Air-defence crews need something to track and practise against, and drone pilots need an aircraft to train on. The buyer runs training ranges. It flies these aircraft with its own crews, mends them in a field workshop and pays for every repair. It needs an unarmed fixed-wing target training drone that comes back and flies again.

The ranges have no runway, only rough grass, sand and hot sun. Flights mix loitering with fast passes. Two people bring the aircraft in a van, assemble it and launch it. If control is lost, it must end its flight by itself; switching on must never trigger this. Petrol and mains charging are both at hand.

Launch is from the buyer's catapult. Its cradle pushes at two points on the sides and steadies a third under the belly. Its forks are 4 mm thick, fit 15 mm waists and adjust in position; the aircraft leaves them forwards. The range radar needs a standard spherical reflector on board, 140 mm across and 0.6 kg.

Price matters: this is a middle-priced product, and some will be lost. All spares, the power unit's included, must come from the maker.

The maker is a small aircraft works with wood, sheet, plastics, printing, machining and electronics shops. Outside firms supply composites, castings, mouldings, pressings, heat treatment, coatings and standard components.

| Need | Target or limit |
|---|---|
| Volume | 200 a year |
| Payload | 1.5 kg |
| Endurance | 1 h |
| Top speed | 50 m/s |
| Turns | 4 g |
| Catapult | 26 m/s, 7 g |
| Take-off mass, loaded | 30 kg at most |
| Span | 3.1 m at most |
| Longest piece in the van | 1.9 m at most |
| Sink rate at touchdown | 3.6 m/s at most |
| Lost control to start of recovery | 5 s at most |

## Design

## What the range does to the airframe

I budget 22 kg empty, 3 kg of fuel and 1.5 kg of payload: 26.5 kg. The structural loads below use 26 kg, 2 % less.

- Launch: 26 × 7 × 9.81 = 1,785 N, about 900 N on each side.
- Turn: 26 × 4 × 9.81 / 2 = 510 N of lift on each wing.
- Touchdown: I allow 30 g, 26 × 30 × 9.81 = 7.65 kN through the belly.

The catapult's speed sizes the wing. A 2.8 m span with chords of 328 mm at the root and about 190 mm at the tip gives about 0.73 m². At 26 m/s the lift coefficient is 260 / (414 × 0.73) = 0.86. With a maximum near 1.2, the stall comes at about 22 m/s.

## Main choices

| Question | Chosen | Rejected, and why |
|---|---|---|
| Coming down | Parachute: ½ × 26.5 × 3.6² = 172 J | Belly landing at 22 m/s: 6.4 kJ on rough ground |
| Power | Petrol, 3 kg | Battery: half an hour at 6.1 kW and half at 1.9 kW takes 4 kWh, or 20 kg at 200 Wh/kg |
| Propeller | In front | Behind: it turns where the canopy and its lines leave |
| Fins | One at each tailplane end | One in the middle: it stands in the canopy's path |
| Shells | Formed ABS over plywood | Glass-epoxy: lighter and stiffer, but more handwork for every spare |

The front engine has a price. Thirteen steel plates of 134 g balance it, 1.74 kg of dead weight. The parachute, battery and reflector therefore also lie behind the wing's joiner, and the tank lies under the wing, so that burning fuel hardly shifts the balance.

## An engine that should shake the autopilot little

The boxer has a 50 mm bore and 44 mm stroke, 173 cc in all. Each piston with its pin and ring weighs about 0.17 kg and throws 0.17 × 0.022 × 555² = 1.15 kN at 5,300 rpm. The opposed pair cancels these forces, leaving a couple over the 26 mm between the cylinders. Rubber bushes soften that and the firing pulses: at 3,300 rpm a sixth of the firing torque passes. The autopilot's shaking must be measured.

The crank is pressed together, so each rod stays in one piece. Two 6004 bearings carry it. A 6003 in the nose alone locates it and takes the propeller's thrust. Rated torque is 11 N m; at 5,300 rpm that is 6.1 kW.

## Wings that unplug

A 7075 tube, 26 × 3 mm, joins the wings. At 4 g its root moment is 510 × 0.52 = 265 N m; with a section modulus of 1,121 mm³ that is 236 MPa. In 6061, which yields near 276 MPa, little would remain. Two pins set each wing's angle, and one thumb screw holds it. The front pin lies off the joiner's line, so a wing fits only its own side.

Aluminium caps on a plywood web carry the bending outboard. Seven spruce stringers per wing support the 1.2 mm skins.

## Moving surfaces and latch

Arms and horns are both 20 mm, so the surfaces receive the servo's torque 1:1. The needs below assume 50 m/s, 20° and a hinge-moment coefficient of 0.5.

| Axis | Need | Servo, rated |
|---|---|---|
| Aileron, 572 × 28 mm | 1,531 Pa × 0.016 m² × 0.028 m × 0.5 = 0.34 N m | 2 N m |
| Elevator, 392 × 28 mm | 0.24 N m | 1 N m |
| Parachute latch, if the hatch lifts with 34 N at its corner | 34 N × 0.3 × 0.031 m = 0.32 N m | 1 N m |

There are no rudders: the aircraft turns by banking.

## From lost control to the ground

A small supervisor on the power board watches the autopilot. After 1 s without its heartbeat it cuts the ignition, waits 3 s for the speed to fall, and turns the latch. Either battery can feed it. An outside switch keeps the latch's servo dead until the aircraft sits on the catapult. The supervisor then holds the latch shut for the first 5 s of heartbeat, so that switching on opens nothing; its program must prove it.

The hatch springs up and folds back flat. Its lanyard pulls the pilot chute's pin. Two bridle legs run from chainplates ahead of the wing, and two from eye bolts in the bay's rear frame.

Sixteen foam pads crush inside the skid's hollow keel. Even at the full 7.65 kN, 172 J takes 22 mm of its 32 mm depth, so little is spare. The pads as drawn do not reach that force: at 0.45 MPa they give at most 0.45 × 16 × 20 × 36 = 5.2 kN, and 172 J would take 33 mm. They bottom even at 3.6 m/s, unless the skid's shell takes the rest. They must become foam of about 0.7 MPa, which comes near 7.65 kN; drop tests with the skid must settle the grade. Two plywood keel webs spread the load into the frames.

## Materials and processes at 200 a year

| Pieces | Material, process | What that asks of the shape |
|---|---|---|
| Deck, belly, top hatches, wing skins | ABS, thermoformed and routed | Fuselage sides lean in 3°; halves meet at a seam |
| Frames, wing ribs, spar and keel webs, trays | Plywood, laser-cut | Flat pieces with tabs and notches |
| Tailplane; fins | Spruce; plywood; routed | Pockets open to one face |
| Brackets, fairings, covers, tips | PA12, powder-printed | Bosses and seats in one piece |
| Tank | HDPE, rotationally moulded | Even wall, round corners |
| Crankcase, cylinders | A356, investment-cast, machined | Stock on seats and faces |
| Crank; rods | 42CrMo4, turned or milled; 16MnCr5, milled and case-hardened | Plain outlines, ground seats |
| Pistons, hub, silencer cans, stacks | 6061, from bar and tube | Turned or sawn forms |
| Propeller | Maple, routed | One blank, two faces |

Servos, bearings, carburettor, ignition, autopilot, radios, reflector and parachute are bought.

## Leads and hoses

The loom to the nose follows the right wall, and the tail's leads follow both walls, through holes in the frames. Keyed plugs part from sockets with floating contacts at the wing roots, and one plug parts under the tail. At the servo rail's 9 A peak, the 15 Ah battery lasts 1.7 h. Fuel hose and leads cross the firewall in grommets.

## Building and mending

Frames are threaded over the tank and trays, closed with longerons and keel webs, and bonded into the belly. The deck follows, then skid, engine, tail and wings. The finished aircraft is balanced through a belly hatch.

In the field, wings, tail, skid, silencers and propeller unscrew. The tank does not: it is locked between bonded frames. That keeps the fuselage light, but a leak could not be mended in the field workshop. The tank must become a flexible fuel cell that folds out through the nose hatch, in a smooth liner that keeps it off the frames' edges; its price and its way through the frames have to be worked out.

## Check against the brief

| Target | Verdict |
|---|---|
| 200 a year | Suits the processes; not costed: the prices must be worked out, and the maker must stock all spares, bought ones too |
| Payload 1.5 kg | Strapped to the nose tray, with a frame behind it; hold at 30 g to be tested |
| 1 h | To be tested: 3 kg at 0.5 kg/kWh gives about an hour even at 6.1 kW |
| 50 m/s | To be tested, without proven reserve: 0.559 m of pitch × 5,300 rpm is 49 m/s, but the blades' 4 % camber acts like 4° on top of their 15.4° at 0.324 m, so they pull up to 2π × 0.324 × tan 19.4° × 5,300 / 60 = 63 m/s. Whether their pull at 50 m/s matches the drag must be flown; if not, the propeller needs a coarser pitch and a diameter that suits the engine's torque, and thrust at launch may suffer |
| 4 g | To be tested: the joiner has reserve, at 236 MPa at the root and a little more inside the fuselage; skins and bonds are unproved |
| 26 m/s, 7 g | To be tested: the lift coefficient of 0.86, or 0.96 at 27.4 kg and 40 °C, leaves room; the three aluminium spools that take the cradle's forks, with 15 mm waists and 5 mm between their flanges, are unproved |
| 30 kg | To be weighed: 26.5 kg by estimate, or 27.4 kg with the larger canopy; 13.7 kg for each of two people, who must still try the assembly |
| Span 3.1 m | Met, 2.8 m |
| Pieces 1.9 m | Met: fuselage with engine, 1.70 m; with the longer parachute bay about 1.82 m, to be checked once that is drawn |
| 3.6 m/s | Missed by estimate, at 4.4 to 4.7 m/s: see below |
| 5 s | To be tested: 4.2 s by design after a lost heartbeat, with the latch's quarter turn; after a lost signal 3.2 s plus the autopilot's own delay, which must be set below 1.7 s; the supervisor's program is still to be proved |
| Reflector | Met: the bought sphere is 140 mm across and weighs 0.6 kg |
| Sand, sun | Missed for sand: the carburettor lacks an air filter and must get one; for sun, see the skins below |

Weak spots that stay open:

- The 28 m² canopy must give 33 m² of drag area to meet 3.6 m/s fully loaded. With a drag coefficient of only 0.8 the aircraft sinks at 4.4 m/s, or with 0.75 at 40 °C at 4.7 m/s, and the pads bottom. A plain round canopy gives 0.75 to 0.8, and air at 40 °C weighs only 1.13 kg/m³, so it must grow to (26.5 + 0.9) × 9.81 / (½ × 1.13 × 3.6² × 0.75) = 49 m². Three-quarters as much pack again costs 0.75 × 1.25 = 0.9 kg and a bay 0.75 × 155 = 116 mm longer. The opening load at top speed must be worked out anew for the chainplates and tested, as must the sink rate.
- The propeller reaches 256 mm below the skid. If it stops more than about 24° from level, it strikes the ground and breaks. It must fold or be stopped level, which the model doesn't do yet.
- 6061 pistons soften at the crown's temperature. They must become a piston alloy such as 4032, with new plays; their life needs testing.
- ABS skins are softer than glass-epoxy, and sun adds strain to them. Their stiffness and creep in that heat must be worked out and tested at 4 g.

The model that follows still has the small canopy, soft pads, 6061 pistons, rigid propeller and fixed tank, and no air filter. I hold its release for all of these, not least since a tank once bonded in stays there.

design.py (build123d, millimetres) builds the pieces and their assembly, and ends with product, the parts list, where each made piece names the folder of its shop programs. Its other words: bodies: what moves as one, the first standing still; joins: how the copies of a body hold; joints: a tree, each at 0 in the pose drawn; stops: copies that meet at the end of a range; loops: pins that close a linkage; couples: gears, screws, belts and cables; cables: drawn only; order: each copy with the way it comes from, and how far; show: about six seconds of the product at work; yearly: how many are made in a year; spec: the ratings, loads, sizes and flows of such a product; drives: what moves each axis; tools: tool points with their payload; balances: it walks, flies, swims or balances. Part 1 of 5:

FILE: design.py
"""Fixed-wing target training drone with a 173 cc two-stroke boxer and parachute recovery.

The airframe's origin lies on the thrust line at the fuselage's nose: x aft, y to the right wing, z up.
"""
import functools
import math
from bisect import bisect

from build123d import *


GLUE, SEAM = 0.15, 0.15  # bond lines under a shell and between two shells

# ---- Fuselage. Such shells are usually glass-epoxy; these are formed ABS under fuel-proof paint
HULL = [  # x, half width, keel depth, crown height
    (-46, 77, 86, 69), (0, 88, 104, 73), (60, 100, 124, 77), (130, 109, 137, 80), (270, 117, 141, 83), (470, 116, 137, 82),
    (670, 110, 132, 77), (870, 100, 122, 72), (1070, 79, 92, 66), (1190, 61, 65, 63), (1290, 42, 40, 59), (1380, 21.5, 13, 51)]
HULL_STEP = 46  # between its sections
FULL_DECK, FULL_BELLY = 3.2, 2.2  # how square the section is: 2 is an ellipse
HULL_DRAFT = 3  # the sides lean in from the seam
WALL = 2
HULL_END = 1340
LINING = -WALL - GLUE  # where what is bonded inside the shell begins
HATCHES = {  # front, rear, half width at each, corner radius
    "nose": (36, 224, 84, 101, 22), "centre": (326, 662, 68, 66, 8), "parachute": (724, 906, 98, 90, 8)}
LIPS = {"nose": (14, 247, 42), "centre": (301, 678, 65), "parachute": (715, 934, 30)}  # front, rear and lower edge of the lip under each hatch
HATCH_GAP, LIP_LEDGE = 0.8, 8
HATCH_CORNER = (20, 11)  # cut off the rear corners of the parachute hatch, where its white lip shows
FINGER_X, FINGER_NOTCH = {"nose": 130, "centre": 372}, (20, 18)  # in the right edge of each service hatch
CLAMP_X, KEEPER_X = (24, 238, 312), 668  # screws of the hatch clamps
CLAMP_SIZE, KEEPER_LENGTH, CLAMP_T = 38, 24, 4
HATCH_RIB_X, HATCH_RAIL_Y, HATCH_FRAME_Z = (338, 410, 596, 650), 44, 63  # the centre hatch's frame: cross ribs, rails and underside
HATCH_FRAME_T, HATCH_RAIL_FOOT, HOOK_W, HOOK_PLAY = 3, (10, 2), 12, 0.3
STRIKER_SIZE, STRIKER_T = (25, 66), 0.8  # on the parachute hatch, under the latch
ANTENNA_X = (453, 528)
LATCH_X, LATCH_FRONT, LATCH_SERVO_Z, LATCH_STEM = 703, 12, 62, 18
HINGE_SCREW_X, HINGE_SCREW_Y, HINGE_LEAF_T, HINGE_RISE = 10, {-1: 7, 1: 14}, 1.5, 4  # the hatch's screws fold down between the deck's
HATCH_OPEN = 182.5  # the parachute hatch lies flat on the deck, out of the canopy's way
SPINE_X, SPINE_HALF, SPINE_T, SPINE_RIB, LANYARD_X = (742, 902), (14, 50), 2.5, (4, 10), 820  # stiffens that hatch
RAMP_FOOT, RAMP_SLOPE, RAMP_HALF, RAMP_CHEEK_Y, RAMP_CHEEK_TOP = 864, 15, 60, 34, 50  # rear wall of the parachute's bay
NUT_BLOCK = (14, 20, 8)
RISER_LINE = [(244, 44), (400, 40.5), (550, 41), (720, 46)]  # x, degrees round from the crown
RISER_JOINT, RISER_HALF, RISER_GUSSET = 308, 5.4, 24  # half width in degrees
CHAINPLATE_SLOT = (27, 5)
CHAINPLATE_X, CHAINPLATE, CHAINPLATE_RISE = 250, (24, 4), 10  # its front face, width and thickness, and how far it stands out of the deck
ANCHOR_PAD_W, ANCHOR_HOLE_D, EYE_CHAMFER = 44, 7.8, 1
CHAINPLATE_EYE, CHAINPLATE_BOLT = (5, 4), 40  # diameter and height of the eye, and the bolt's depth under the deck
RISER_NOTCH = (735, 80, 10)  # x, y and width of the notches by which the front risers pass under the parachute hatch
REAR_EYE, EYE_WASHER = (68, -30), (6.6, 22, 2)  # the bridle's rear legs hang on eye bolts in the bay's rear frame
LONG_PRINT = Rot(0, 0, 45)  # a riser cover lies corner to corner in the printer
SKID_FRONT, SKID_REAR, SKID_HALF, SKID_T = 180, 730, 76, 3
SKID_FACE = SKID_T + 0.3  # off the belly
SKID_KEEL, SKID_KEEL_X, SKID_KEEL_HALF = 32, (182, 232, 580, 680), 20  # its hollow keel: depth, ends of the two ramps, half width in degrees
SKID_PAD_T, SKID_PAD_HALF, SKID_PAD_X = 20, 8, range(243, 570, 21)  # crush pads in that keel, under the centre of gravity; half width in degrees
SKID_SCREWS = [(x, angle) for x in (189, 356, 526, 712) for angle in (-26, 26)]  # x and degrees round from the keel
# The catapult's cradle pushes on a spool in each side and steadies a third behind the skid. All stand proud, so that its forks slide off aft
SPOOL_AT, SPOOL_FACE = [(447.4, -111, GLUE), (447.4, 111, GLUE), (770, 180, 0)], 0.2  # x, degrees round from the crown and height off the skin
SPOOL_D, SPOOL_WAIST, SPOOL_H, SPOOL_SEAT, SPOOL_FLANGES = 22, 15, 9, 1, (1.5, 2.5)  # catapult spools
SPIGOT_D, SPIGOT_L, KEEL_BLOCK, KEEL_BLOCK_TOP_W, KEEL_RADIUS = 16, 14, (70, 28, 22), 16, 130
KEEL_TOP, KEEL_LAP, VENT_HOSE_Z = -100.5, -118, -100  # two webs run from the firewall to the parachute bay's end, halved into five frames
SWITCH_X, SWITCH_ANGLE, VENT_X, VENT_D = (585, 620, 655), 99, 160, 8  # master, ignition and parachute switch on the right side; the vent under the nose
FILLER_AT, FILLER_D = (226, 112), 10  # x and degrees round from the crown

# ---- Frames, trays and what they carry
FRAME_T, FIREWALL_T, TRAY_T, TAB_W, SLOT_PLAY = 6, 12, 4, 24, 0.2
FIREWALL_BEVEL = 10.5  # the last ply is left square, so that its edge does not splinter
FRAME_X = {"payload": 200, "tank front": 266, "wing front": 372, "wing rear": 406.2, "tank rear": 542, "bay front": 682, "bay rear": 936, "reflector": 1058, "tail": 1190}
FRAME_TOPS = {"payload": 20, "wing front": 61, "wing rear": 61, "tank rear": 61}  # cut down under the hatches
KEEL_FRAMES = ("tank front", "wing front", "wing rear", "tank rear", "bay front")
LONGERON_T, LONGERON_W = 9, 14
TRAYS = {  # frame in front, frame behind, underside, half width, y of the tabs
    "nose": (None, "payload", -58, 70, 36), "autopilot": ("wing rear", "tank rear", 30, 52, 30),
    "battery": ("tank rear", "bay front", -50, 82, 45), "parachute": ("bay front", "bay rear", -89, 52, 30)}
LOOM_Y, LOOM_Z, LOOM_D = 94, -24, 14
TAIL_LOOM_Y, TAIL_LOOM_Z = 52, 36
FIREWALL_HOLES, GROMMET_D, GROMMET_BORE = [(-24, 46), (24, 46)], 15, 10
LEAD_HOLE, LEAD_HOLE_D, LEAD_HOLE_BORE = (0, -14), 36, 14  # passes the plug caps, and is then closed by a split grommet
TANK_W, TANK_H, TANK_R, TANK_Z, TANK_WALL = 156, 120, 30, -37, 3  # 4.2 litres
TANK_PLAY, TANK_PAD, TANK_PAD_Z = 2, (60, 24), -55  # the tank swells in petrol: it lies in 3 mm foam, squeezed to 2
NECK_D, NECK_L, NECK_Z = 36, 22, -14
REFLECTOR_D, REFLECTOR_X, REFLECTOR_Z = 140, 1000, -14
PACK_FRONT, PACK_W, PACK_TOP, PACK_R = 739, 150, 56, 18  # 2.9 litres, 155 long under an opening of 171
PACK_TAPE, PACK_TAPE_X = (80, 100, 2), 801  # holds the pack's container down against the lanyard's pull
RIP_DRAW = 60  # of the lanyard, with the hatch laid back; 20 free the pin
RIP_LOOP_X, RIP_LOOP_W, RIP_PIN_D, RIP_PIN_ENDS, RIP_EYE_R = 764, 8, 3, (-16, 10), 4.5  # the pin lies in the closing loop at the pack's front, far from the hinge
PAYLOAD_X, PAYLOAD_W = 168, 120  # strapped down, with the payload frame behind it
TRIM_PLATE, TRIM_PLATES, TRIM_X = (78, 56, 4), 13, 1127  # steel plates of 134 g balance the overhung engine; each moves the centre of gravity 4 mm
TRIM_BOLT_PITCH, TRIM_BOLT_L, TRIM_TRAY, TRIM_TRAY_Z, TRIM_TAB_W = 48, 85, (60, 9), 32, 40  # two studs under a tray take up to 16 of them
TRIM_OPENING, TRIM_HATCH, TRIM_SCREW_PITCH, TRIM_LEADS = (86, 64), (122, 80), 106, (42, 16)  # they are changed through the belly
BATTERY_SIZE, BATTERY_AT = (110, 56, 42), (615, -42)
IGNITION_SIZE, IGNITION_AT = (76, 44, 28), [(88, -31), (88, 31)]
STRAP_W, STRAP_T = 20, 1.5
AUTOPILOT_SIZE, RADIO_SIZE, PAD_SIZE = (80, 44, 16), (70, 36, 12), (60, 34, 5)
AUTOPILOT_AT, RADIO_AT = (494, -25), (494, 27)
RECEIVER_SIZE, RECEIVER_AT = (40, 20, 10), (654, 70)
BOARD_SIZE, BOARD_AT, BOARD_HOLE_INSET, SPACER_H = (110, 66, 1.6), (604, 24), (8, 5), 8  # a straight driver reaches its screws through the centre hatch
BOARD_PLUGS = {  # where each lead plugs in
    "battery": (-34, -24), "master switch": (-36, 26), "ignition battery": (-24, 26), "ignition switch": (12, 26), "ignition": (26, 26), "autopilot": (9, 9),
    "parachute switch": (49.5, -18), "receiver": (51, 12),
    **{name: (-4 + 9 * k, -15) for k, name in enumerate(("left aileron", "right aileron", "left elevator", "right elevator", "throttle", "latch"))}}

WING_Z, INCIDENCE = 42, 1.5
ROOT_Y, ROOT_LE, ROOT_TE = 130, 306, 634
TIP_LE, TIP_TE = (387, 1400), (579, 1338)  # x, y of the raked tip's corners
TIP_CAP, TIP_PLUG = 14, 12
TIP_TABS, TAB_LENGTH, TAB_WIDTH = (0.12, 0.26, 0.5, 0.68, 0.9), 32, 15  # shares of the tip's chord
SKIN = 1.2
FOIL = {  # inside of the skins: share of the chord, height in hundredths of it; straight from the last point to the trailing edge
    1: [(0, 0), (0.005, 1.35), (0.02, 2.7), (0.05, 4.15), (0.1, 5.55), (0.2, 6.9), (0.3, 7.3), (0.42, 7.1), (0.56, 6.1), (0.7, 4.5)],
    -1: [(0, 0), (0.005, 1.05), (0.02, 2.05), (0.05, 3.05), (0.1, 3.9), (0.2, 4.45), (0.3, 4.2)]}
WEDGE, WEDGE_DROOP = 6, 2.55  # half angle of the trailing edge, and the slope of its middle
FAIRING_Y, FAIRING_LE, FAIRING_TE, FAIRING_DROP, FAIRING_BOSS_Y, FAIRING_BOSS_D = 78, 304, 676, 7, 90, 20
JOINER_X, JOINER_Z, JOINER_D, JOINER_WALL, JOINER_HALF = 392, 4, 26, 3, 402
SLEEVE_D, SLEEVE_WALL, SLEEVE_L, SLEEVE_GAP = 28, 0.8, 276, 4.1  # the gap is to the spar's web
COLLAR_D, COLLAR_BACK, COLLAR_T = 33.6, 25.4, 9  # tie the sleeve to that web: 1 kN at 4 g is 1 MPa in the glue and 5 in the rings
ROOT_COLLARS, TIP_COLLARS = 3, 4  # stacked on the root rib, and on the rib at the joiner's end
NOSE_STRIP = (0.5, 3, 8)  # its corners behind the leading edge; it backs the joint of the two skins
RIB_Y, RIB_T, ROOT_RIB_T = (265, 400, 560, 720, 900, 1060, 1290), 4, 9
SPAR_END, WEB_T, CAP_W, CAP_T = 1300, 6, 16, 2.5
STRINGER, STRINGER_PLAY = (7, 4), 0.4  # depth and width
STRINGERS = {  # the rib at which they end, and the skin (1 upper, -1 lower) and share of the chord of each
    "long": (RIB_Y[-1], [(1, 0.44), (1, 0.565), (1, 0.69), (-1, 0.64)]), "root": (RIB_Y[2], [(1, 0.14), (1, 0.82), (-1, 0.45)])}
RIB_HOLE, RIB_HOLE_D = (0.51, 4), 10  # for the leads: share of the chord and height
PINS, PIN_D, PIN_L = [(338, 0), (556, JOINER_Z)], 8, 24  # the front pin lies off the joiner's line, so that a wing fits only its own side
WING_SCREW_X, WING_PLUG_X, WING_PLUG_D, WING_PLUG_FLOAT = 440, 482, 16, 0.5  # the plug has twice the pins' play, and so bears no load
SKIN_VENTS, SKIN_VENT_D = [(563, 386), (547, 917)], 3  # in each upper skin
TIP_SEAM, TIP_HOLE_D = (0.5, 1, 0.6), 3  # across each tip cap: share of the chord, width, depth
BUMPER_AT, BUMPER_L, BUMPER_R = (450, 1225, 4), 50, 30  # under each tip
PITOT_AT = (475, 790)  # under the right wing
AILERON_Y, AILERON_L, AILERON_HORN, AILERON_HINGES = 512, 572, 148, (45, 286, 527)
FLAP_CHORD, FLAP_NOSE, HINGE_GAP, END_GAP, THROW = 28, 2.2, 3, 2, 20  # ailerons and elevators share one section
HINGE_D, HINGE_L, HINGE_NOTCH = 3, 13, 9
HINGE_SPAR_W, HINGE_SPAR_L = 10, 596

TAIL_Z, TAIL_HALF, TAIL_ROOT, TAIL_TIP = 52, 432, (1201, 1351), (1211, 1328)  # leading and trailing edge
TAIL_INCIDENCE = -2  # trims the aircraft with the elevators near their middle
TAIL_FOIL, TAIL_THICK = [(0, 0), (0.008, 0.25), (0.03, 0.47), (0.08, 0.72), (0.17, 0.92), (0.3, 1)], 0.06  # half thickness over chord
ELEVATOR_Y, ELEVATOR_L, ELEVATOR_HORN, ELEVATOR_HINGES = 38, 392, 122, (40, 196, 352)
SADDLE_X, SADDLE_Z, SADDLE_END, SADDLE_HOOD = 1196, 40, 1349, (20, 34)
TAIL_SEAT = 8.2  # flat under the tailplane's middle, below its chord
TAIL_SCREW_X, TAIL_SCREW_Y, TAIL_SCREW_SEAT, TAIL_WIRE_X = 1248, 16, 5, 1261
TAIL_SEAM = (1, 0.3)  # behind each of those screws: width and depth
TAIL_BUSH_D, TAIL_BUSH_FLANGE = 8, (16, 1.5)  # the screws tighten on bonded bushes and not on the spruce
TAIL_WELL_X, TAIL_WELL_D, TAIL_WELL_FLOOR, TAIL_PLUG_D = 1270, 28, 24, 12  # holds the tail's plug and the slack of its lead
FIN_Y, FIN_T, FIN_CANT, FIN_EDGE = 445, 6, 3, 2
FIN_OUTLINE, FIN_CORNER = [(1189, -48), (1203, 6), (1315, 203), (1388, 195), (1329, -3), (1285, -51)], 7
FIN_SCREW_X, FIN_DOWEL_X, RIB_DOWEL_X = 1226, 1275, (1244, 1290)
FIN_DOWEL_DEPTH, FIN_PILOT_DEPTH = 4.2, 5.2
FIN_PLATE, FIN_PLATE_AT, FIN_PLATE_TILT, FIN_PLATE_PITCH, FIN_PLATE_EAR = (56, 16, 1.5), (1283, 33), 48, 42, (12, -13)

# ---- Servos and linkages
SERVOS = {  # case length, width, height; lugs' underside below the top; y of the lugs' holes
    "standard": (40, 20, 38, 10.5, (-5, 5)), "mini": (35, 15, 33, 10.5, (0,))}
LUG_L, LUG_T, LUG_HOLE = 7, 2.5, 4  # the holes lie LUG_HOLE beyond the case
SPLINE_D, SPLINE_H, ARM, ARM_T, BALL_W, LINK_L, LINK_GRIP = 6, 5, 20, 3, 7, 20, 9
ARM_W, ARM_HUB = 8, 12
SERVO_SIDE = 10.5  # top of the case from the pushrod's plane
HORN_SCREW_X, HORN_SCREW_Z, HORN_CHEEK = 12, 0.6, 2.5
COVER_T, COVER_GAP, COVER_FLANGE = 1.8, 0.6, {"wing": 10, "tail": 26}  # in spruce the screws keep 7 d from the pocket's end grain
BAYS = {  # servo, its shaft's x and z from the hinge, the way its case runs, the bay's front, rear and inner end, height of the cover's rim
    "wing": ("standard", -111, 7.3, -1, -156, -86, -52, 0), "tail": ("mini", -74, -3.3, 1, -91, -37, -47, 5)}
BAY_OUTER_END, TAIL_BAY_ROOF, TAIL_PILOT_TOP, DOUBLER_T = 4, 4.6, 4.5, 12

# ---- Engine. Its own axes: x to the left cylinder, y up, z forward, from the middle of the crank
# Both cylinders fire together. The exhaust is open for 150 degrees and the transfers for 124; the compression is 9.5 to 1.
ENGINE_X = -117
BORE, STROKE, ROD_L, STAGGER, CRANK_ANGLE = 50, 44, 84, 13, 60
DECK, CASE_TOP, CHAMBER_D, CHAMBER_Z, CASE_WALL, GASKET = 44, 48, 76, 34.5, 4.5, 0.5
CASE_BOLTS, CASE_BOSS_D, CASE_REAR = [(x, y) for x in (-30, 30) for y in (-40, 40)], 14, 58
CASE_DOWELS, CASE_DOWEL_DEPTH = [(-17, -41.5), (17, -41.5)], 7
DOWEL_D, DOWEL_SLOT_L, DOWEL_SLOT_PLAY = 4, 5, 0.02  # the rear half has a hole for one dowel and, along their line, a slot for the other
NOSE_D, NOSE_CONE_D, NOSE_CONE_Z, NOSE_Z, NOSE_RIBS, NOSE_RIB_T = 48, 64, 96, 127, 6, 5
MAIN_BEARING, NOSE_BEARING, NOSE_BEARING_Z, SEAL = (20, 42, 12), (17, 35, 10), 107, (17, 30, 7)  # 6004, 6003 and lip seal: bore, outside, width
JOURNAL_FIT, SEAT_FIT = 0.01, 0.015  # interference of the bearings, which have C3 play: k5 on the shafts, M7 in the case
END_FLOAT = 0.3  # between each main bearing and the crank's shoulder; the nose bearing alone locates the crank
LEAD_IN, CAST_LEAD_IN, CAST_FILLET, EDGE_BREAK = 0.5, 1, 2, 0.5
WEB_D, WEB_T_CRANK, ROD_W, CRANKPIN_D, WRIST_D, PRESS = 70, 14, 12, 16, 12, 0.05
BIG_END, SMALL_END, ROD_FLUTE_FLOOR = (22, 30), (18, 25), 1.5  # ground race and outside of each eye, for needle cages 16 x 22 x 12 and 12 x 18 x 12
OIL_SLOT, OIL_SLOT_Y, OIL_HOLE_D = (52, 2.5), 9.5, 3  # let the oil mist into both sides of the big end and the top of the small end
PISTON_CROWN, PISTON_SKIRT, RING_Z, RING_H, RING_DEPTH, WRIST_L = 26, 20, 20, 1.5, 2.2, 40
PLATING = 0.04  # a side: the bore is drawn and honed so much larger, and the nickel brings it to BORE
# Play in the plated bore, on the diameter: at the skirt, under the ring and at the top land. With these at 180, 250 and 300 C and the barrel at 150 C, 0.07, 0.15 and 0.25 are left
PISTON_PLAY = (0.12, 0.28, 0.44)
PEG = (1.5, 6)  # keeps the ring's gap away from the ports
HUB_D, HUB_Z, HUB_L, HUB_BORE, HUB_TAPER, HUB_SEAT_L, KEY = 52, 131, 42, 15.4, 0.1, 24, (5, 16)  # the bore is measured half way along the taper
PROP_T, PROP_PILOT, PROP_CIRCLE, PROP_PLATE_D, PROP_PLATE_T = 48, 10, 38, 54, 6
BLADE = [  # radius, chord, thickness, angle, how square the section is: 34 x 22 inch
    (0, 66, 52, 0, 6), (20, 64, 52, 0, 5), (42, 56, 42, 16, 2.8), (70, 62, 27, 32, 2.1), (110, 73, 17, 31, 2), (170, 80, 12.5, 27, 2),
    (240, 74, 10, 20, 2), (310, 58, 7.5, 16, 2), (375, 36, 5, 13.5, 2), (432, 8, 2.5, 12, 2)]
FOOT, FOOT_T, FOOT_BOLTS = (78, 70), 8, [(x, y) for x in (-32, 32) for y in (-28, 28)]
BARREL_D, BORE_TOP, DOME_H, PLUG_TILT, PLUG_REACH, PLUG_WELL = 58, 88.5, 12, 25, 9, 26
TRANSFER_W, TRANSFER_R, TRANSFER_TOP = 22, 32, 53
TRANSFER_AIM, TRANSFER_RISE, TRANSFER_WALLS = 30, 15, (5, 20)  # loop scavenging: degrees away from the exhaust and up toward the plug, and the walls' distances from the bore's axis
FIN_BLOCK, FIN_RADIUS, FIN_DROP, BARREL_FINS, FIN_START, FIN_PITCH, COOLING_FIN_T = (104, 102), 31, 6, 6, 64, 7, 2
HEAD_FINS, HEAD_PITCH, HEAD_FIN_T, HEAD_TOP = 9, 10, 2.5, 124
PORT_Z, PORT_SIZE, PORT_FACE, PORT_BOLT = 50, (28, 14), 44, 21
CAN_D, CAN_WALL, CAN_AT, CAN_FRONT, CAN_L, CAN_CAP_T = 70, 1.5, (115, 85), 75, 165, 2
NECK_SIZE, NECK_H, NECK_WINDOW, NECK_SEAT, BOLT_TUBE = (60, 24), 24, (56, 17), 5, (12, 1.2)  # the saddle ends in a land of 1.5 for the weld
STACK_Z, STACK_D, STACK_WALL, STACK_FROM, STACK_TOP, STUB_FROM, STUB_L = -65, 45, 1.5, 125, 257, 109, 42
BAND_FROM, BAND_W = 2, 11
STACK_SLIT, STACK_PIN, STACK_PIN_HEAD = (2, 21), (4, 8), (6, 1)  # the sprung band draws the slit foot onto the stub, and shuts in a pin that goes through both
PROBE_Z, PROBE_D = -19, 5  # exhaust thermocouple in the left can
INTAKE, INTAKE_PAD, INTAKE_BOLTS = (30, 36), (54, 60), [(x, z) for x in (-21, 21) for z in (-24, 24)]
MANIFOLD_H, REED_T, CARB_FLANGE_T, CARB_SIZE, CARB_BORE, CARB_BOLT = 22, 5, 10, (42, 40, 46), 20, 15.5  # two M5 at 31 mm, as on Walbro carburettors
THROTTLE_Y, THROTTLE_X, THROTTLE_SERVO_Z, THROTTLE_RANGE = 102, 31, -60, (-37, 38)
BRACKET_BOLTS, PICKUP_X, PICKUP_BOLTS, MAGNET_Z = [(-16, 40), (-4, 40)], 29, (102, 114), 139
ADVANCE, PULSE_X = 28, -8  # the magnet passes the pickup so many degrees before top dead centre; the manifold's tapping that works the fuel pump
MOUNT_T, MOUNT_BOLTS, STANDOFF_D, ISOLATOR = 6, [(x, y) for x in (-52, 52) for y in (-35, 35)], 16, (32, 12)  # four M6 on 104 x 70
MOUNT_WINDOW = (60, 36, 16)  # leaves the plate's rim 30 wide, for the engine's weight at landing
# The screws tighten on thick steel sleeves, which squeeze the isolators from 14 mm to 12. Their 8.3 kN are 105 MPa on a sleeve's end, and keep it shut up to 16 N m
MOUNT_SLEEVE_D, MOUNT_WASHER = 12, (6.4, 32, 3)
# A mount gives 47 N/mm in shear, so the engine rolls at 18 to 21 Hz, below its idle of 1800 rpm, and at 3300 rpm a sixth of the firing torque reaches the firewall.
# Weight, torque and firing take 1.8 mm of the 2.5 round the sleeve; beyond that the collar, which lines the firewall's hole, is a soft stop
ISOLATOR_COLLAR, ISOLATOR_RELIEF, ISOLATOR_GRIP = (22, 5.5), 17, 3

# ---- Worked out from the above
THRUST_Z = max(row[2] for row in HULL) + GLUE + SKID_KEEL + SKID_T  # thrust line above the floor
LE_SWEEP = (TIP_LE[0] - ROOT_LE) / (TIP_LE[1] - ROOT_Y)
TE_SWEEP = (TIP_TE[0] - ROOT_TE) / (TIP_TE[1] - ROOT_Y)
TAIL_SWEEP = (TAIL_TIP[1] - TAIL_ROOT[1]) / TAIL_HALF
WING_ROOT = ROOT_Y + 0.2
SPAR_X, SPAR_START = JOINER_X + SLEEVE_D / 2 + SLEEVE_GAP + WEB_T / 2, WING_ROOT + ROOT_RIB_T
FLAP_HALF = SKIN + FLAP_CHORD * math.tan(math.radians(WEDGE))
FLAP_UNDER = -FLAP_HALF * math.cos(math.radians(WEDGE))
ARM_TOP = SERVO_SIDE - BALL_W / 2
THROW_R, CASE_END, PROP_Z = STROKE / 2, CHAMBER_Z + CASE_WALL, HUB_Z + HUB_L
WEB_Z, MAIN_SEAT = STAGGER + ROD_W / 2 + 0.5, CHAMBER_Z + END_FLOAT + MAIN_BEARING[2]
FLANGE_Y = CASE_TOP + GASKET + MANIFOLD_H + REED_T + CARB_FLANGE_T
CARB_Y = FLANGE_Y + GASKET
STANDOFF_L = -ENGINE_X - CASE_REAR - MOUNT_T - MOUNT_WASHER[2] - ISOLATOR[1]
MOUNT_SLEEVE_L = FIREWALL_T + 2 * ISOLATOR[1]
PORT_X = DECK + GASKET + PORT_Z
LOW = (Align.CENTER, Align.CENTER, Align.MIN)


# ================================================================ helpers

def brick(x0, x1, y0, y1, z0, z1):
    return Solid.make_box(x1 - x0, y1 - y0, z1 - z0, Plane((x0, y0, z0)))


def barrel(d, start, end):
    run = Vector(end) - Vector(start)
    return Solid.make_cylinder(d / 2, run.length, Plane(start, z_dir=run))


def upright(d, z0, z1, x=0, y=0):
    return barrel(d, (x, y, z0), (x, y, z1))


def cut(*tools):
    add(list(tools), mode=Mode.SUBTRACT)


def keep(tool):
    add(tool, mode=Mode.INTERSECT)


def panel(corners, radius=0):
    face = Face(Wire.make_polygon(corners))
    return face.fillet_2d(radius, face.vertices()) if radius else face


def prism(corners, z0, z1, radius=0):
    return Solid.extrude(panel([(x, y, z0) for x, y in corners], radius), (0, 0, z1 - z0))


def turned(profile):
    """A body of revolution about z from (radius, z) corners."""
    with BuildPart() as part:
        with BuildSketch(Plane.XZ):
            Polygon(*profile, align=None)
        revolve(axis=Axis.Z)
    return part.part


def tube(d, wall, z0, z1):
    return turned([(d / 2 - wall, z0), (d / 2, z0), (d / 2, z1), (d / 2 - wall, z1)])


def left_hand(piece):
    with BuildPart() as part:
        add(piece.mirror(Plane.XZ))
    return part.part


def smooth(rows, x):
    """The rows' values at x, on curves that pass through them and never overshoot."""
    k = min(max(bisect([r[0] for r in rows], x) - 1, 0), len(rows) - 2)
    rates = [[(v - u) / (b[0] - a[0]) for u, v in zip(a[1:], b[1:])] for a, b in zip(rows, rows[1:])]
    slopes = [rates[0], *([2 * p * q / (p + q) if p * q > 0 else 0 for p, q in zip(a, b)] for a, b in zip(rates, rates[1:])), rates[-1]]
    h = rows[k + 1][0] - rows[k][0]
    t = (x - rows[k][0]) / h
    return [(1 + 2 * t) * (1 - t) ** 2 * a + t * (1 - t) ** 2 * h * p + t * t * (3 - 2 * t) * b + t * t * (t - 1) * h * q
            for a, b, p, q in zip(rows[k][1:], rows[k + 1][1:], slopes[k], slopes[k + 1])]


def curve(points, tangents=None):
    return Edge.make_spline(points, tangents, parameters=list(range(len(points))), scale=False)


def closed(edges):
    """A wire through the edges in turn, with straight lines over the gaps."""
    links = [Edge.make_line(a @ 1, b @ 0) if (a @ 1 - b @ 0).length > 1e-5 else None for a, b in zip(edges, edges[1:] + edges[:1])]
    return Wire([e for pair in zip(edges, links) for e in pair if e is not None])


def spot(place, x=0, y=0, z=0):
    return tuple((place * Pos(x, y, z)).position)


def way(place, x=0, y=0, z=1):
    return tuple(Vector(spot(place, x, y, z)) - place.position)


def facing(origin, z_dir, x_dir=None):
    return Plane(origin=origin, x_dir=x_dir, z_dir=z_dir).location


def across(place):
    """The same place on the left side, for a piece that is symmetric about its own XZ plane, or mirrored in it."""
    return facing(*((x, -y, z) for x, y, z in (spot(place), way(place), way(place, 1, 0, 0))))


def both(*places):
    return [across(p) for p in places] + list(places)


# ================================================================ fuselage

@functools.cache
def hull_row(x):
    return smooth(HULL, x)


def hull_surface(x, angle):
    """The skin at x, so many degrees round from the crown toward the right wing."""
    half, keel, crown = hull_row(x)
    s, c = math.sin(math.radians(angle)), math.cos(math.radians(angle))
    full, high = (FULL_DECK, crown) if c > 0 else (FULL_BELLY, keel)
    r = (abs(s) ** full + abs(c) ** full) ** (-1 / full)
    z = high * r * c
    return Vector(x, (half - abs(z) * math.tan(math.radians(HULL_DRAFT))) * r * s, z)


@functools.cache
def hull_normal(x, angle):
    along = hull_surface(x + 1, angle) - hull_surface(x - 1, angle)
    return along.cross(hull_surface(x, angle + 0.05) - hull_surface(x, angle - 0.05)).normalized()


def hull_point(x, angle, out=0.0):
    n = hull_normal(x, angle)
    return hull_surface(x, angle) + Vector(0, n.Y, n.Z) * (out / (1 - n.X ** 2))


def on_hull(x, angle, out=0.0):
    """A place on the skin with z pointing out of it and x aft."""
    n = hull_normal(x, angle)
    return facing(hull_surface(x, angle) + n * out, n, Vector(1, 0, 0) - n * n.X)


def arch(x, out, side):
    """Points over the deck (side 1) or under the belly (-1), from the left seam to the right."""
    points = [hull_point(x, (90 - 90 * side) + side * 7.5 * k, out) for k in range(-12, 13)]
    return [Vector(p.X, p.Y, 0) if k in (0, 24) else p for k, p in enumerate(points)]


@functools.cache
def hull(side, outer, inner=None, skirt=0):
    """Half of the fuselage: a shell between two offsets, or a solid that may run on past the seam."""
    sections = []
    for x in range(HULL[0][0], HULL[-1][0] + 1, HULL_STEP):
        points = arch(x, outer, side)
        edges = [curve(points)]
        if inner is not None:
            edges.append(curve(arch(x, inner, side)[::-1]))
        elif skirt:
            y = points[-1].Y + skirt * math.tan(math.radians(HULL_DRAFT))
            edges.append(Edge.make_line((x, y, -side * skirt), (x, -y, -side * skirt)))
        sections.append(closed(edges))
    return Solid.make_loft(sections)


def between(x0, x1, z0=-200, z1=200):
    return brick(x0, x1, -200, 200, z0, z1)


def hatch_outline(name, grow=0.0):
    """A hatch seen from above."""
    front, rear, front_half, rear_half, radius = HATCHES[name]
    x0, x1 = front - grow, rear + grow
    y0, y1 = (front_half + (rear_half - front_half) * (x - front) / (rear - front) + grow for x in (x0, x1))
    return panel([(x0, -y0), (x1, -y1), (x1, y1), (x0, y0)], max(radius + grow, 6))


def hatch_notches(name):
    """What is cut out of a hatch's edge: ways for the risers and the rear corners, or room for a fingertip."""
    front, rear, front_half, rear_half, _ = HATCHES[name]
    if name == "parachute":
        (x, y, width), (run, rise) = RISER_NOTCH, HATCH_CORNER
        corner = [(rear - 1.25 * run, rear_half + rise / 4), (rear + run / 4, rear_half - 1.25 * rise), (rear + run / 4, rear_half + rise / 4)]
        return [notch for side in (-1, 1) for notch in (rounded(30 + width, width, 4.5, x - 15, side * y), panel([(u, side * v) for u, v in corner]))]
    x, (width, depth) = FINGER_X[name], FINGER_NOTCH
    return [rounded(width, 2 * depth, 6, x, front_half + (rear_half - front_half) * (x - front) / (rear - front))]


def hatch_plan(name):
    return (hatch_outline(name, -HATCH_GAP) - hatch_notches(name)).face()


def raised(face, z0=5, z1=120):
    return Solid.extrude(Pos(0, 0, z0) * face, (0, 0, z1 - z0))


def lip_opening(name):
    """The parachute's lip has no ledge at the hinge, where it backs the deck."""
    if name != "parachute":
        return hatch_outline(name, -LIP_LEDGE)
    (front, rear, front_half, rear_half, _), (run, rise) = HATCHES[name], HATCH_CORNER
    half = [(front + LIP_LEDGE, front_half - LIP_LEDGE), (rear - run, rear_half - LIP_LEDGE), (rear, rear_half - LIP_LEDGE - rise)]
    return panel(half + [(x, -y) for x, y in half[::-1]], 6)


WING = Pos(JOINER_X, 0, WING_Z) * Rot(0, INCIDENCE, 0) * Pos(-JOINER_X, 0, 0)
HATCH_HINGE = on_hull(HATCHES["parachute"][1], 0, 0.1)
HINGE_SCREWS = {side: [HATCH_HINGE * Pos(side * HINGE_SCREW_X, y, 0) for y in (-HINGE_SCREW_Y[side], HINGE_SCREW_Y[side])] for side in (-1, 1)}
HINGE_BOSS = LINING - 0.15 - NUT_BLOCK[2]  # underside of the boss that holds the hatch's inserts
CLAMPS = {x: on_hull(x, 0) for x in (*CLAMP_X, KEEPER_X)}
TAIL_SET = Pos(TAIL_SCREW_X, 0, TAIL_Z) * Rot(0, TAIL_INCIDENCE, 0) * Pos(-TAIL_SCREW_X, 0, 0)


def chainplate_place():
    """On the right chainplate's front face, where it leaves the deck: y out of the deck, z aft."""
    x = CHAINPLATE_X + CHAINPLATE[1] / 2
    angle = smooth(RISER_LINE, x)[0]
    at, normal = hull_surface(x, angle), hull_normal(x, angle)
    return facing((CHAINPLATE_X, at.Y, at.Z), (1, 0, 0), (0, normal.Z, -normal.Y))


ANCHOR = chainplate_place()
ANCHOR_BOLT = spot(ANCHOR, 0, -CHAINPLATE_BOLT)[1:]


def chainplate_slots():
    """Seen from above; they are sealed with silicone."""
    x, y, _ = spot(ANCHOR, 0, -WALL / 2, CHAINPLATE[1] / 2)
    return [rounded(*CHAINPLATE_SLOT[::-1], CHAINPLATE_SLOT[1] / 2 - 0.05, x, side * y) for side in (-1, 1)]


def through(place, d, reach=8):
    """A hole through the skin at a place: diameter, start, end."""
    return d, spot(place, z=reach), spot(place, z=-reach)


def root_hole(d, x, z=JOINER_Z, side=1):
    return d, spot(WING, x, side * ROOT_Y, z), spot(WING, x, side * 70, z)


def deck_holes():
    roots = [root_hole(d, x, side=side) for side in (-1, 1) for d, x in ((SLEEVE_D + 0.5, JOINER_X), (FAIRING_BOSS_D + 1, WING_SCREW_X), (WING_PLUG_D, WING_PLUG_X))]
    return [*(through(p, 4.5) for p in [*CLAMPS.values(), *HINGE_SCREWS[1]]), through(Pos(hull_surface(LATCH_X, 0)), LATCH_STEM + 2), *roots]


def skid_holes():
    return [through(on_hull(x, 180 + angle), 4.5) for x, angle in SKID_SCREWS]


TRIM_SCREWS = [on_hull(TRIM_X + side * TRIM_SCREW_PITCH / 2, 180) for side in (-1, 1)]


def trim_opening():
    return rounded(*TRIM_OPENING, 8, TRIM_X)


def belly_holes():
    fittings = [through(on_hull(*at), SPIGOT_D + 0.5) for at in SPOOL_AT] + [through(on_hull(x, SWITCH_ANGLE), 6.2) for x in SWITCH_X] + [through(p, 4.5) for p in TRIM_SCREWS]
    return skid_holes() + fittings + [through(on_hull(VENT_X, 180), VENT_D), through(on_hull(*FILLER_AT), FILLER_D + 0.5)]


def hatch_holes(name):
    return {"nose": [], "centre": [through(on_hull(x, 0), 3.4) for x in ANTENNA_X], "parachute": [through(p, 4.5) for p in HINGE_SCREWS[-1]]}[name]


def lip_holes(name):
    if name == "parachute":
        return [through(p, 4.5) for p in HINGE_SCREWS[1]]
    return [through(p, 4.5) for x, p in CLAMPS.items() if HATCHES[name][0] - 20 < x < HATCHES[name][1] + 20]


def make_deck():
    with BuildPart() as part:
        add(hull(1, 0, -WALL))
        keep(between(0, HULL_END, SEAM / 2))
        cut(*(raised(face) for face in [*map(hatch_outline, HATCHES), *chainplate_slots()]), between(SADDLE_X, HULL_END + 10, SADDLE_Z), *(barrel(*h) for h in deck_holes()))
    return part.part


def make_belly():
    with BuildPart() as part:
        add(hull(-1, 0, -WALL))
        keep(between(0, HULL_END, -200, -SEAM / 2))
        cut(raised(trim_opening(), -120, -5), *(barrel(*h) for h in belly_holes()))
    return part.part


def make_trim_hatch():
    with BuildPart() as part:
        add(hull(-1, GLUE + WALL, GLUE))
        keep(raised(rounded(*TRIM_HATCH, 14, TRIM_X), -120, -5))
        cut(*(barrel(*through(p, 4.5)) for p in TRIM_SCREWS))
    return part.part


def make_hatch(name):
    with BuildPart() as part:
        add(hull(1, 0, -WALL))
        keep(raised(hatch_plan(name)))
        for hole in hatch_holes(name):
            cut(barrel(*hole))
    return part.part


def make_hatch_lip(name):
    with BuildPart() as part:
        add(hull(1, LINING, LINING - WALL))
        keep(between(*LIPS[name]))
        cut(raised(lip_opening(name)), *(barrel(*h) for h in lip_holes(name)))
    return part.part


def hatch_edge(x):
    """A place on the left edge of the centre hatch, with y toward its middle."""
    front, rear, front_half, rear_half, _ = HATCHES["centre"]
    y = front_half + (rear_half - front_half) * (x - front) / (rear - front) - HATCH_GAP
    return on_hull(x, -smooth([(hull_surface(x, angle).Y, angle) for angle in range(0, 60, 3)], y)[0])


HOOKS = [hatch_edge(x) for x in HATCH_RIB_X[1:-1]]


def make_hatch_frame():  # 34 N of suction bow the centre hatch under 1 mm on it; two hooks reach under the lip on the side without the finger notch
    front, rear, (foot, foot_t), t = HATCH_RIB_X[0], HATCH_RIB_X[-1], HATCH_RAIL_FOOT, HATCH_FRAME_T
    tip, throat = LINING - WALL - HOOK_PLAY, LIP_LEDGE + 2
    with BuildPart() as part:
        with BuildSketch(Plane.XY.offset(HATCH_FRAME_Z)):
            with Locations(((front + rear) / 2, 0)), GridLocations(0, 2 * HATCH_RAIL_Y, 1, 2):
                Rectangle(rear - front + t, t)
            with Locations([(x, 0) for x in HATCH_RIB_X]):
                Rectangle(t, 2 * HATCH_RAIL_Y)
        extrude(amount=30)
        with BuildSketch(Plane.XY.offset(HATCH_FRAME_Z)):
            with Locations(((front + rear) / 2, 0)), GridLocations(0, 2 * HATCH_RAIL_Y, 1, 2):
                Rectangle(rear - front + t, foot)
        extrude(amount=foot_t)
        with BuildSketch(*(Plane(p * Plane.YZ.location) for p in HOOKS)):
            Polygon((-1, tip), (-1, tip - 3), (throat + 2, -12), (23, -12), (25, 0), (throat, 0), (throat, tip - 3), (0.5, tip), align=None)
        extrude(amount=HOOK_W / 2, both=True)
        keep(hull(1, LINING))
    return part.part


def make_striker():  # takes the latch's wear
    front = HATCHES["parachute"][0] + HATCH_GAP
    with BuildPart() as part:
        add(hull(1, GLUE + STRIKER_T, GLUE))
        keep(raised(rounded(*STRIKER_SIZE, 2, front + STRIKER_SIZE[0] / 2)))
    return part.part


LANYARD_EYE = hull_point(LANYARD_X, 0, LINING - SPINE_RIB[1] + 4)


def make_hatch_spine():  # spreads the hinge's load over the parachute hatch, and holds the pilot chute's lanyard
    (front, rear), (narrow, wide), (rib, depth), boss = SPINE_X, SPINE_HALF, SPINE_RIB, HINGE_SCREW_Y[-1] + 7
    with BuildPart() as part:
        add(prism([(front, -narrow), (rear, -wide), (rear, wide), (front, narrow)], 50, 90, 6))
        cut(hull(1, LINING - SPINE_T))
        with BuildSketch(Plane.XZ):
            Polygon(*((x, hull_row(x)[2] + up) for x, up in ((front + 2, -3), (LANYARD_X - 6, LINING - depth), (rear - 10, LINING - 6), (rear - 10, 2), (front + 2, 2))), align=None)
        extrude(amount=rib / 2, both=True)
        add(HATCH_HINGE * brick(-HINGE_SCREW_X - 8, -HINGE_SCREW_X + 5.5, -boss, boss, HINGE_BOSS, 0))
        keep(hull(1, LINING))
        cut(*(p * upright(d, HINGE_BOSS - 1, top) for p in HINGE_SCREWS[-1] for d, top in ((4.5, 1), (5, HINGE_BOSS + 6))))
        cut(barrel(3.5, LANYARD_EYE - (0, rib, 0), LANYARD_EYE + (0, rib, 0)))
    return part.part


BAY_FLOOR, RAMP_LEAN = TRAYS["parachute"][2] + TRAY_T, math.tan(math.radians(RAMP_SLOPE))
RAMP = facing((RAMP_FOOT, 0, BAY_FLOOR + TRAY_T * RAMP_LEAN), (1, 0, -RAMP_LEAN), (0, 1, 0))  # on its face: y up the slope, z aft


def make_bay_ramp():  # keeps the pack under its opening at launch, and leads it out over the hinge
    under = [hull_point(HATCHES["parachute"][1], angle, LINING - WALL - GLUE) for angle in range(-54, 55, 9)]
    top = curve([(p.Y, (p.Z - RAMP.position.Z) / math.cos(math.radians(RAMP_SLOPE))) for p in under])
    with BuildPart() as part:
        with BuildSketch():
            add(Face(closed([top, Edge.make_line((under[-1].Y, 0), (under[0].Y, 0))])))
            Rectangle(2 * RAMP_HALF, 400, mode=Mode.INTERSECT)
        extrude(amount=TRAY_T, dir=(0, 0, 1))
    return part.part


def make_ramp_cheek():
    (x0, _, z0), back, heights = spot(RAMP, z=TRAY_T + GLUE), FRAME_X["bay rear"] - GLUE, (BAY_FLOOR + GLUE, RAMP_CHEEK_TOP)
    with BuildPart() as part:
        with BuildSketch():
            Polygon(*((back, z) for z in heights), *((x0 + (z - z0) * RAMP_LEAN, z) for z in heights[::-1]), align=None)
        extrude(amount=TRAY_T)
    return part.part


def make_chainplate():  # a front leg of the bridle is spliced to its eye; 1700 N aft bend it to 200 MPa
    (width, thick), (eye, height) = CHAINPLATE, CHAINPLATE_EYE
    with BuildPart() as part:
        with BuildSketch():
            RectangleRounded(width, CHAINPLATE_RISE + CHAINPLATE_BOLT + width / 2, 3, align=(Align.CENTER, Align.MAX))
            with Locations((0, -CHAINPLATE_RISE - CHAINPLATE_BOLT)):
                Circle(6.6 / 2, mode=Mode.SUBTRACT)
            with Locations((0, height - CHAINPLATE_RISE)):
                Circle(eye / 2, mode=Mode.SUBTRACT)
        extrude(amount=thick)
        chamfer(bore_edges(part, eye), EYE_CHAMFER)
    return part.part


ANCHOR_PAD_X = CHAINPLATE_X + CHAINPLATE[1]
ANCHOR_PAD_T = FRAME_X["tank front"] - ANCHOR_PAD_X


def make_anchor_pad():  # backs a chainplate right up to the deck
    reach = ANCHOR_PAD_W / 2
    with BuildPart() as part:
        with BuildSketch():
            add(frame_outline(ANCHOR_PAD_X, FRAME_X["tank front"]))
            add(panel([spot(ANCHOR, x, y)[1:] for x, y in ((-reach, -CHAINPLATE_BOLT - 16), (reach, -CHAINPLATE_BOLT - 16), (reach, 20), (-reach, 20))], 8), mode=Mode.INTERSECT)
            with Locations(ANCHOR_BOLT):
                Circle(ANCHOR_HOLE_D / 2, mode=Mode.SUBTRACT)
        extrude(amount=ANCHOR_PAD_T, dir=(0, 0, 1))
    return part.part


def skid_outline():
    return panel([(SKID_FRONT, -SKID_HALF), (SKID_REAR, -SKID_HALF + 10), (SKID_REAR, SKID_HALF - 10), (SKID_FRONT, SKID_HALF)], 12)


@functools.cache
def skid_surface(x, angle):
    """The inside of the skid at x, so many degrees round from the keel."""
    depth = smooth(list(zip((0, *SKID_KEEL_X, HULL_END), (0, 0, SKID_KEEL, SKID_KEEL, 0, 0))), x)[0]
    return hull_point(x, 180 + angle, GLUE + depth * max(1 - (angle / SKID_KEEL_HALF) ** 2, 0) ** 2)


def skid_point(x, angle, out):
    n = (skid_surface(x + 1, angle) - skid_surface(x - 1, angle)).cross(skid_surface(x, angle + 0.05) - skid_surface(x, angle - 0.05)).normalized()
    return skid_surface(x, angle) + Vector(0, n.Y, n.Z) * (out / (1 - n.X ** 2))


def skid_body(out):
    """A solid that fills the skid up to an offset from its inside."""
    sections = [closed([curve([skid_point(x, angle, out) for angle in range(-72, 73, 2)])]) for x in range(SKID_FRONT - 30, SKID_REAR + 31, 10)]
    return Solid.make_loft(sections)


def make_skid():
    with BuildPart() as part:
        add(skid_body(SKID_T))
        keep(raised(skid_outline(), -200, -90))
        cut(skid_body(0), *(barrel(*h) for h in skid_holes()))
    return part.part


def make_skid_pad():  # rigid PU foam that crushes at 0.45 MPa, renewed after a landing on hard ground
    x, angles = SKID_PAD_X[len(SKID_PAD_X) // 2], range(-SKID_PAD_HALF, SKID_PAD_HALF + 1)
    sides = [[hull_point(x, 180 + angle, GLUE) for angle in angles], [skid_point(x, angle, -2 * GLUE) for angle in angles[::-1]]]
    with BuildPart() as part:
        extrude(Face(closed([curve([(p.Y, p.Z + hull_row(x)[1]) for p in points]) for points in sides])), SKID_PAD_T, dir=(0, 0, 1))
    return part.part

def frame_outline(x0, x1):
    """What fits inside the shell from x0 to x1, drawn flat: y across, z up."""
    arches = [[min(pair, key=lambda p: math.hypot(p.Y, p.Z)) for pair in zip(arch(x0, LINING, side), arch(x1, LINING, side))][::side] for side in (1, -1)]
    return Face(closed([curve([(p.Y, p.Z) for p in points]) for points in arches]))


def longeron_edge(x):
    return hull_point(x, 90 - math.degrees(LONGERON_T / 2 / hull_row(x)[2]), LINING - 0.05).Y


def tray_span(name):
    front, rear = TRAYS[name][:2]
    return FRAME_X[front] + FRAME_T if front else FIREWALL_T, FRAME_X[rear]


def tray_slots(frame):
    return [(side * y, z + TRAY_T / 2) for front, rear, z, _, y in TRAYS.values() if frame in (front, rear) for side in (-1, 1)]


def longeron_notches(x0, x1):
    """Middles of two notches 40 long that take the longerons."""
    y = min(longeron_edge(x0), longeron_edge(x1)) - LONGERON_W - SLOT_PLAY / 2 + 20
    return [(-y, 0), (y, 0)]


def firewall_openings():
    """Round holes, and the slots for the longerons and the tray's tabs; these run on by the cutter's radius."""
    holes = [(ISOLATOR_COLLAR[0], at) for at in MOUNT_BOLTS] + [(GROMMET_D, at) for at in FIREWALL_HOLES] + [(LEAD_HOLE_D, LEAD_HOLE)]
    slots = [rounded(44, LONGERON_T + SLOT_PLAY, 2.1, *at) for at in longeron_notches(0, FIREWALL_T)]
    return holes, slots + [rounded(TAB_W + 4.4, TRAY_T + 1.5 * SLOT_PLAY, 2.1, *at) for at in tray_slots(None)]


def make_firewall():  # its edge is bevelled to the flare of the nose, and so bonded over its whole thickness
    holes, slots = firewall_openings()
    with BuildPart() as part:
        add(Solid.make_loft([Pos(0, 0, x) * frame_outline(x, x).outer_wire() for x in (0, FIREWALL_BEVEL)], ruled=True))
        extrude(part.faces().sort_by(Axis.Z)[-1], FIREWALL_T - FIREWALL_BEVEL)
        cut(*(upright(d, 0, FIREWALL_T, *at) for d, at in holes), *(raised(slot, 0, FIREWALL_T) for slot in slots))
    return part.part


KEEL_Y = KEEL_BLOCK[1] / 2 + GLUE  # inner face of each keel web
KEEL_LAPS = {"payload": TRAYS["nose"][2], **dict.fromkeys(KEEL_FRAMES, KEEL_LAP)}  # top of each frame's notches for those webs
TRIM_BOLTS = [(TRIM_X + side * TRIM_BOLT_PITCH / 2, 0) for side in (-1, 1)]
LATCH_BRACKET_SCREWS = [(y, LATCH_SERVO_Z - 27) for y in (-6, 26)]


def make_frame(name):
    x = FRAME_X[name]
    windows = {  # height of the middle, width, height, corner radius
        "payload": [(34, 140, 80, 12), (VENT_HOSE_Z, 12, 20, 5)], "tank front": [(NECK_Z, 110, 56, 20), (55, 70, 26, 12)],
        "tank rear": [(-8, 120, 50, 20), (-80, 100, 24, 11)], "bay front": [(-12, 130, 56, 20)]}.get(name, [])
    holes = {  # diameter, y and z of each pair
        "tank front": [(7.5, *ANCHOR_BOLT)], "bay rear": [(6.6, *REAR_EYE), (10, TAIL_LOOM_Y, TAIL_LOOM_Z)], "reflector": [(10, TAIL_LOOM_Y, TAIL_LOOM_Z)],
        "tail": [(8, *TRIM_LEADS)]}.get(name, [])
    if x < FRAME_X["bay rear"]:
        holes.append((LOOM_D, LOOM_Y, LOOM_Z))
    if name.startswith("wing"):
        windows = [(TANK_Z, TANK_W + 2 * TANK_PLAY, TANK_H + 2 * TANK_PLAY, TANK_R + TANK_PLAY)]
    with BuildPart() as part:
        with BuildSketch():
            add(frame_outline(x, x + FRAME_T))
            with Locations(longeron_notches(x, x + FRAME_T)):
                Rectangle(40, LONGERON_T + SLOT_PLAY, mode=Mode.SUBTRACT)
            for z, *size in windows:
                with Locations((0, z)):
                    RectangleRounded(*size, mode=Mode.SUBTRACT)
            for slot in tray_slots(name):
                with Locations(slot):
                    Rectangle(TAB_W + SLOT_PLAY, TRAY_T + 1.5 * SLOT_PLAY, mode=Mode.SUBTRACT)
            for d, y, z in holes:
                with Locations((-y, z), (y, z)):
                    Circle(d / 2, mode=Mode.SUBTRACT)
            if name in FRAME_TOPS:
                with Locations((0, FRAME_TOPS[name])):
                    Rectangle(300, 100, align=(Align.CENTER, Align.MIN), mode=Mode.SUBTRACT)
            if name in KEEL_LAPS:
                with Locations([(side * (KEEL_Y + FRAME_T / 2), KEEL_LAPS[name]) for side in (-1, 1)]):
                    Rectangle(FRAME_T + SLOT_PLAY, 100, align=(Align.CENTER, Align.MAX), mode=Mode.SUBTRACT)
            if name in ("reflector", "tail"):
                with Locations((0, TRIM_TRAY_Z + TRIM_TRAY[1] / 2)):
                    Rectangle(TRIM_TAB_W + SLOT_PLAY, TRIM_TRAY[1] + 1.5 * SLOT_PLAY, mode=Mode.SUBTRACT)
            if name in ("bay rear", "reflector"):
                reach = (FRAME_X["reflector"] - FRAME_X["bay rear"] - FRAME_T) / 2
                with Locations((0, REFLECTOR_Z)):
                    Circle(math.sqrt((REFLECTOR_D / 2) ** 2 - reach ** 2) + 0.1, mode=Mode.SUBTRACT)
            if name == "bay front":
                with Locations(LATCH_BRACKET_SCREWS):
                    Circle(4.5 / 2, mode=Mode.SUBTRACT)
        extrude(amount=FRAME_T, dir=(0, 0, 1))
    return part.part


def make_longeron():  # backs the seam between deck and belly
    end = FRAME_X["tail"] + FRAME_T
    stations = [end * k / 48 for k in range(49)]
    edges = [curve([(x, longeron_edge(x) - inset) for x in row]) for inset, row in ((0, stations), (LONGERON_W, stations[::-1]))]
    with BuildPart() as part:
        extrude(Face(closed(edges)), LONGERON_T, dir=(0, 0, 1))
    return part.part


def make_keel_web():  # takes the landing into the frames and the overhung engine's moment off the belly, and closes a box with the nose and parachute trays
    x0, x1 = FIREWALL_T + GLUE, FRAME_X["bay rear"] - GLUE
    nose, bay = (TRAYS[name][2] - GLUE for name in ("nose", "parachute"))
    front, rear = FRAME_X["payload"] + FRAME_T, FRAME_X["bay front"] + FRAME_T
    rows = [[hull_point(x, angle, LINING - 0.05) for angle in range(180, 160, -1)] for x in (x0, *range(HULL_STEP, round(x1), HULL_STEP), x1)]
    edge = Edge.make_spline([(row[0].X, smooth([(p.Y, p.Z) for p in row], KEEL_Y + FRAME_T)[0]) for row in rows])
    top = [(x1, bay), (rear + 24, bay), (rear + 6, KEEL_TOP), (FRAME_X["tank front"] - 6, KEEL_TOP), (front + 6, nose), (x0, nose)]
    with BuildPart() as part:
        with BuildSketch():
            add(Face(closed([edge, *(Edge.make_line(a, b) for a, b in zip(top, top[1:]))])))
            with Locations([(FRAME_X[name] + FRAME_T / 2, KEEL_LAP) for name in KEEL_FRAMES]):
                Rectangle(FRAME_T + SLOT_PLAY, 40, align=(Align.CENTER, Align.MIN), mode=Mode.SUBTRACT)
            with Locations((IGNITION_AT[0][0], nose), (PAYLOAD_X, nose)):  # ways for the straps
                RectangleRounded(STRAP_W + 6, 4 * STRAP_T, 2, mode=Mode.SUBTRACT)
        extrude(amount=FRAME_T, dir=(0, 0, 1))
    return part.part


def make_trim_weight():
    with BuildPart() as part:
        with BuildSketch():
            RectangleRounded(*TRIM_PLATE[:2], 6)
            with GridLocations(TRIM_BOLT_PITCH, 0, 2, 1):
                Circle(6.6 / 2, mode=Mode.SUBTRACT)
        extrude(amount=TRIM_PLATE[2])
    return part.part


def make_trim_tray():
    x0, x1, (width, thick) = FRAME_X["reflector"] + FRAME_T, FRAME_X["tail"], TRIM_TRAY
    with BuildPart() as part:
        with BuildSketch():
            with Locations(((x0 + x1) / 2, 0)):
                Rectangle(x1 - x0, width)
                Rectangle(x1 - x0 + 2 * FRAME_T, TRIM_TAB_W)
            with Locations(TRIM_BOLTS):
                Circle(7.5 / 2, mode=Mode.SUBTRACT)
        extrude(amount=thick)
    return part.part


PAYLOAD_AT, PAYLOAD_STRAP = (PAYLOAD_X, 0), (0, PAYLOAD_W, 0)
BOARD_HOLES = [(sx * (BOARD_SIZE[0] / 2 - BOARD_HOLE_INSET[0]), sy * (BOARD_SIZE[1] / 2 - BOARD_HOLE_INSET[1])) for sx in (-1, 1) for sy in (-1, 1)]


def make_tray(name):
    (x0, x1), (front, _, _, half, tab_y) = tray_span(name), TRAYS[name]
    strapped = {"nose": [(at, IGNITION_SIZE) for at in IGNITION_AT] + [(PAYLOAD_AT, PAYLOAD_STRAP)], "battery": [(BATTERY_AT, BATTERY_SIZE)]}.get(name, [])
    with BuildPart() as part:
        with BuildSketch():
            with Locations(((x0 + x1) / 2, 0)):
                Rectangle(x1 - x0, 2 * half)
            for x, tab in ((x0, FRAME_T if front else FIREWALL_T), (x1, FRAME_T)):
                with Locations((x, -tab_y), (x, tab_y)):
                    Rectangle(2 * tab, TAB_W)
            for (x, y), size in strapped:
                with Locations([(x, y + side * (size[1] / 2 + 2)) for side in (-1, 1)]):
                    SlotOverall(STRAP_W + 6, 4, mode=Mode.SUBTRACT)
            if name == "battery":
                with Locations([(BOARD_AT[0] + x, BOARD_AT[1] + y) for x, y in BOARD_HOLES]):
                    Circle(3.4 / 2, mode=Mode.SUBTRACT)
        extrude(amount=TRAY_T)
    return part.part


TANK_X = FRAME_X["tank front"] + FRAME_T + TANK_PLAY, FRAME_X["tank rear"] - TANK_PLAY


def tank_body(inset):
    x0, x1 = TANK_X
    with BuildPart() as part:
        add(brick(x0 + inset, x1 - inset, inset - TANK_W / 2, TANK_W / 2 - inset, TANK_Z - TANK_H / 2 + inset, TANK_Z + TANK_H / 2 - inset))
        fillet(part.edges().filter_by(Axis.X), TANK_R - inset)
        fillet([e for f in part.faces().filter_by(Axis.X) for e in f.edges()], 10 - inset)
        add(barrel(NECK_D - 2 * inset, (x0 - NECK_L, 0, NECK_Z), (x0 + 10, 0, NECK_Z)))
        fillet([e for e in part.edges(Select.NEW) if abs(e.center().X - x0 - inset) < 0.1], 2 + inset)
    return part.part


def make_fuel_tank():
    with BuildPart() as part:
        add(tank_body(0))
        cut(tank_body(TANK_WALL))
    return part.part


def make_nut_block():  # bonded behind the skin, takes a heat-set M4 insert
    with BuildPart() as part:
        with BuildSketch():
            RectangleRounded(*NUT_BLOCK[:2], 3)
            Circle(4.5 / 2, mode=Mode.SUBTRACT)
        extrude(amount=-NUT_BLOCK[2])
        cut(upright(5, -NUT_BLOCK[2], 6 - NUT_BLOCK[2]))
    return part.part


KEEL_BLOCK_TOP = LINING - 0.15


def make_keel_block():  # holds a spool's spigot: bonded to the belly, in the sides against the wing's rear frame and in the keel between its webs
    (length, width, depth), top = KEEL_BLOCK, KEEL_BLOCK_TOP_W
    with BuildPart() as part:
        with BuildSketch(Plane.XZ):
            Polygon((-length / 2, 0), (-length / 2, -8), (-width / 2, -depth), (width / 2, -depth), (length / 2, -8), (length / 2, 0), align=None)
        extrude(amount=width / 2, both=True)
        with BuildSketch(Plane.YZ):
            Polygon((-width / 2, 0), (-width / 2, -12), (-top / 2, -depth), (top / 2, -depth), (width / 2, -12), (width / 2, 0), align=None)
        extrude(amount=length / 2, both=True, mode=Mode.INTERSECT)
        keep(barrel(2 * KEEL_RADIUS, (-length, 0, -KEEL_RADIUS), (length, 0, -KEEL_RADIUS)))
        cut(upright(SPIGOT_D + 0.4, SPOOL_FACE - SPIGOT_L - KEEL_BLOCK_TOP, 1), upright(6.5, -depth, 0), upright(7, -depth, 8 - depth))
    return part.part


def make_hatch_clamp(length):
    with BuildPart() as part:
        with BuildSketch():
            RectangleRounded(length, CLAMP_SIZE, 3)
            Circle(4.5 / 2, mode=Mode.SUBTRACT)
        extrude(amount=CLAMP_T)
    return part.part
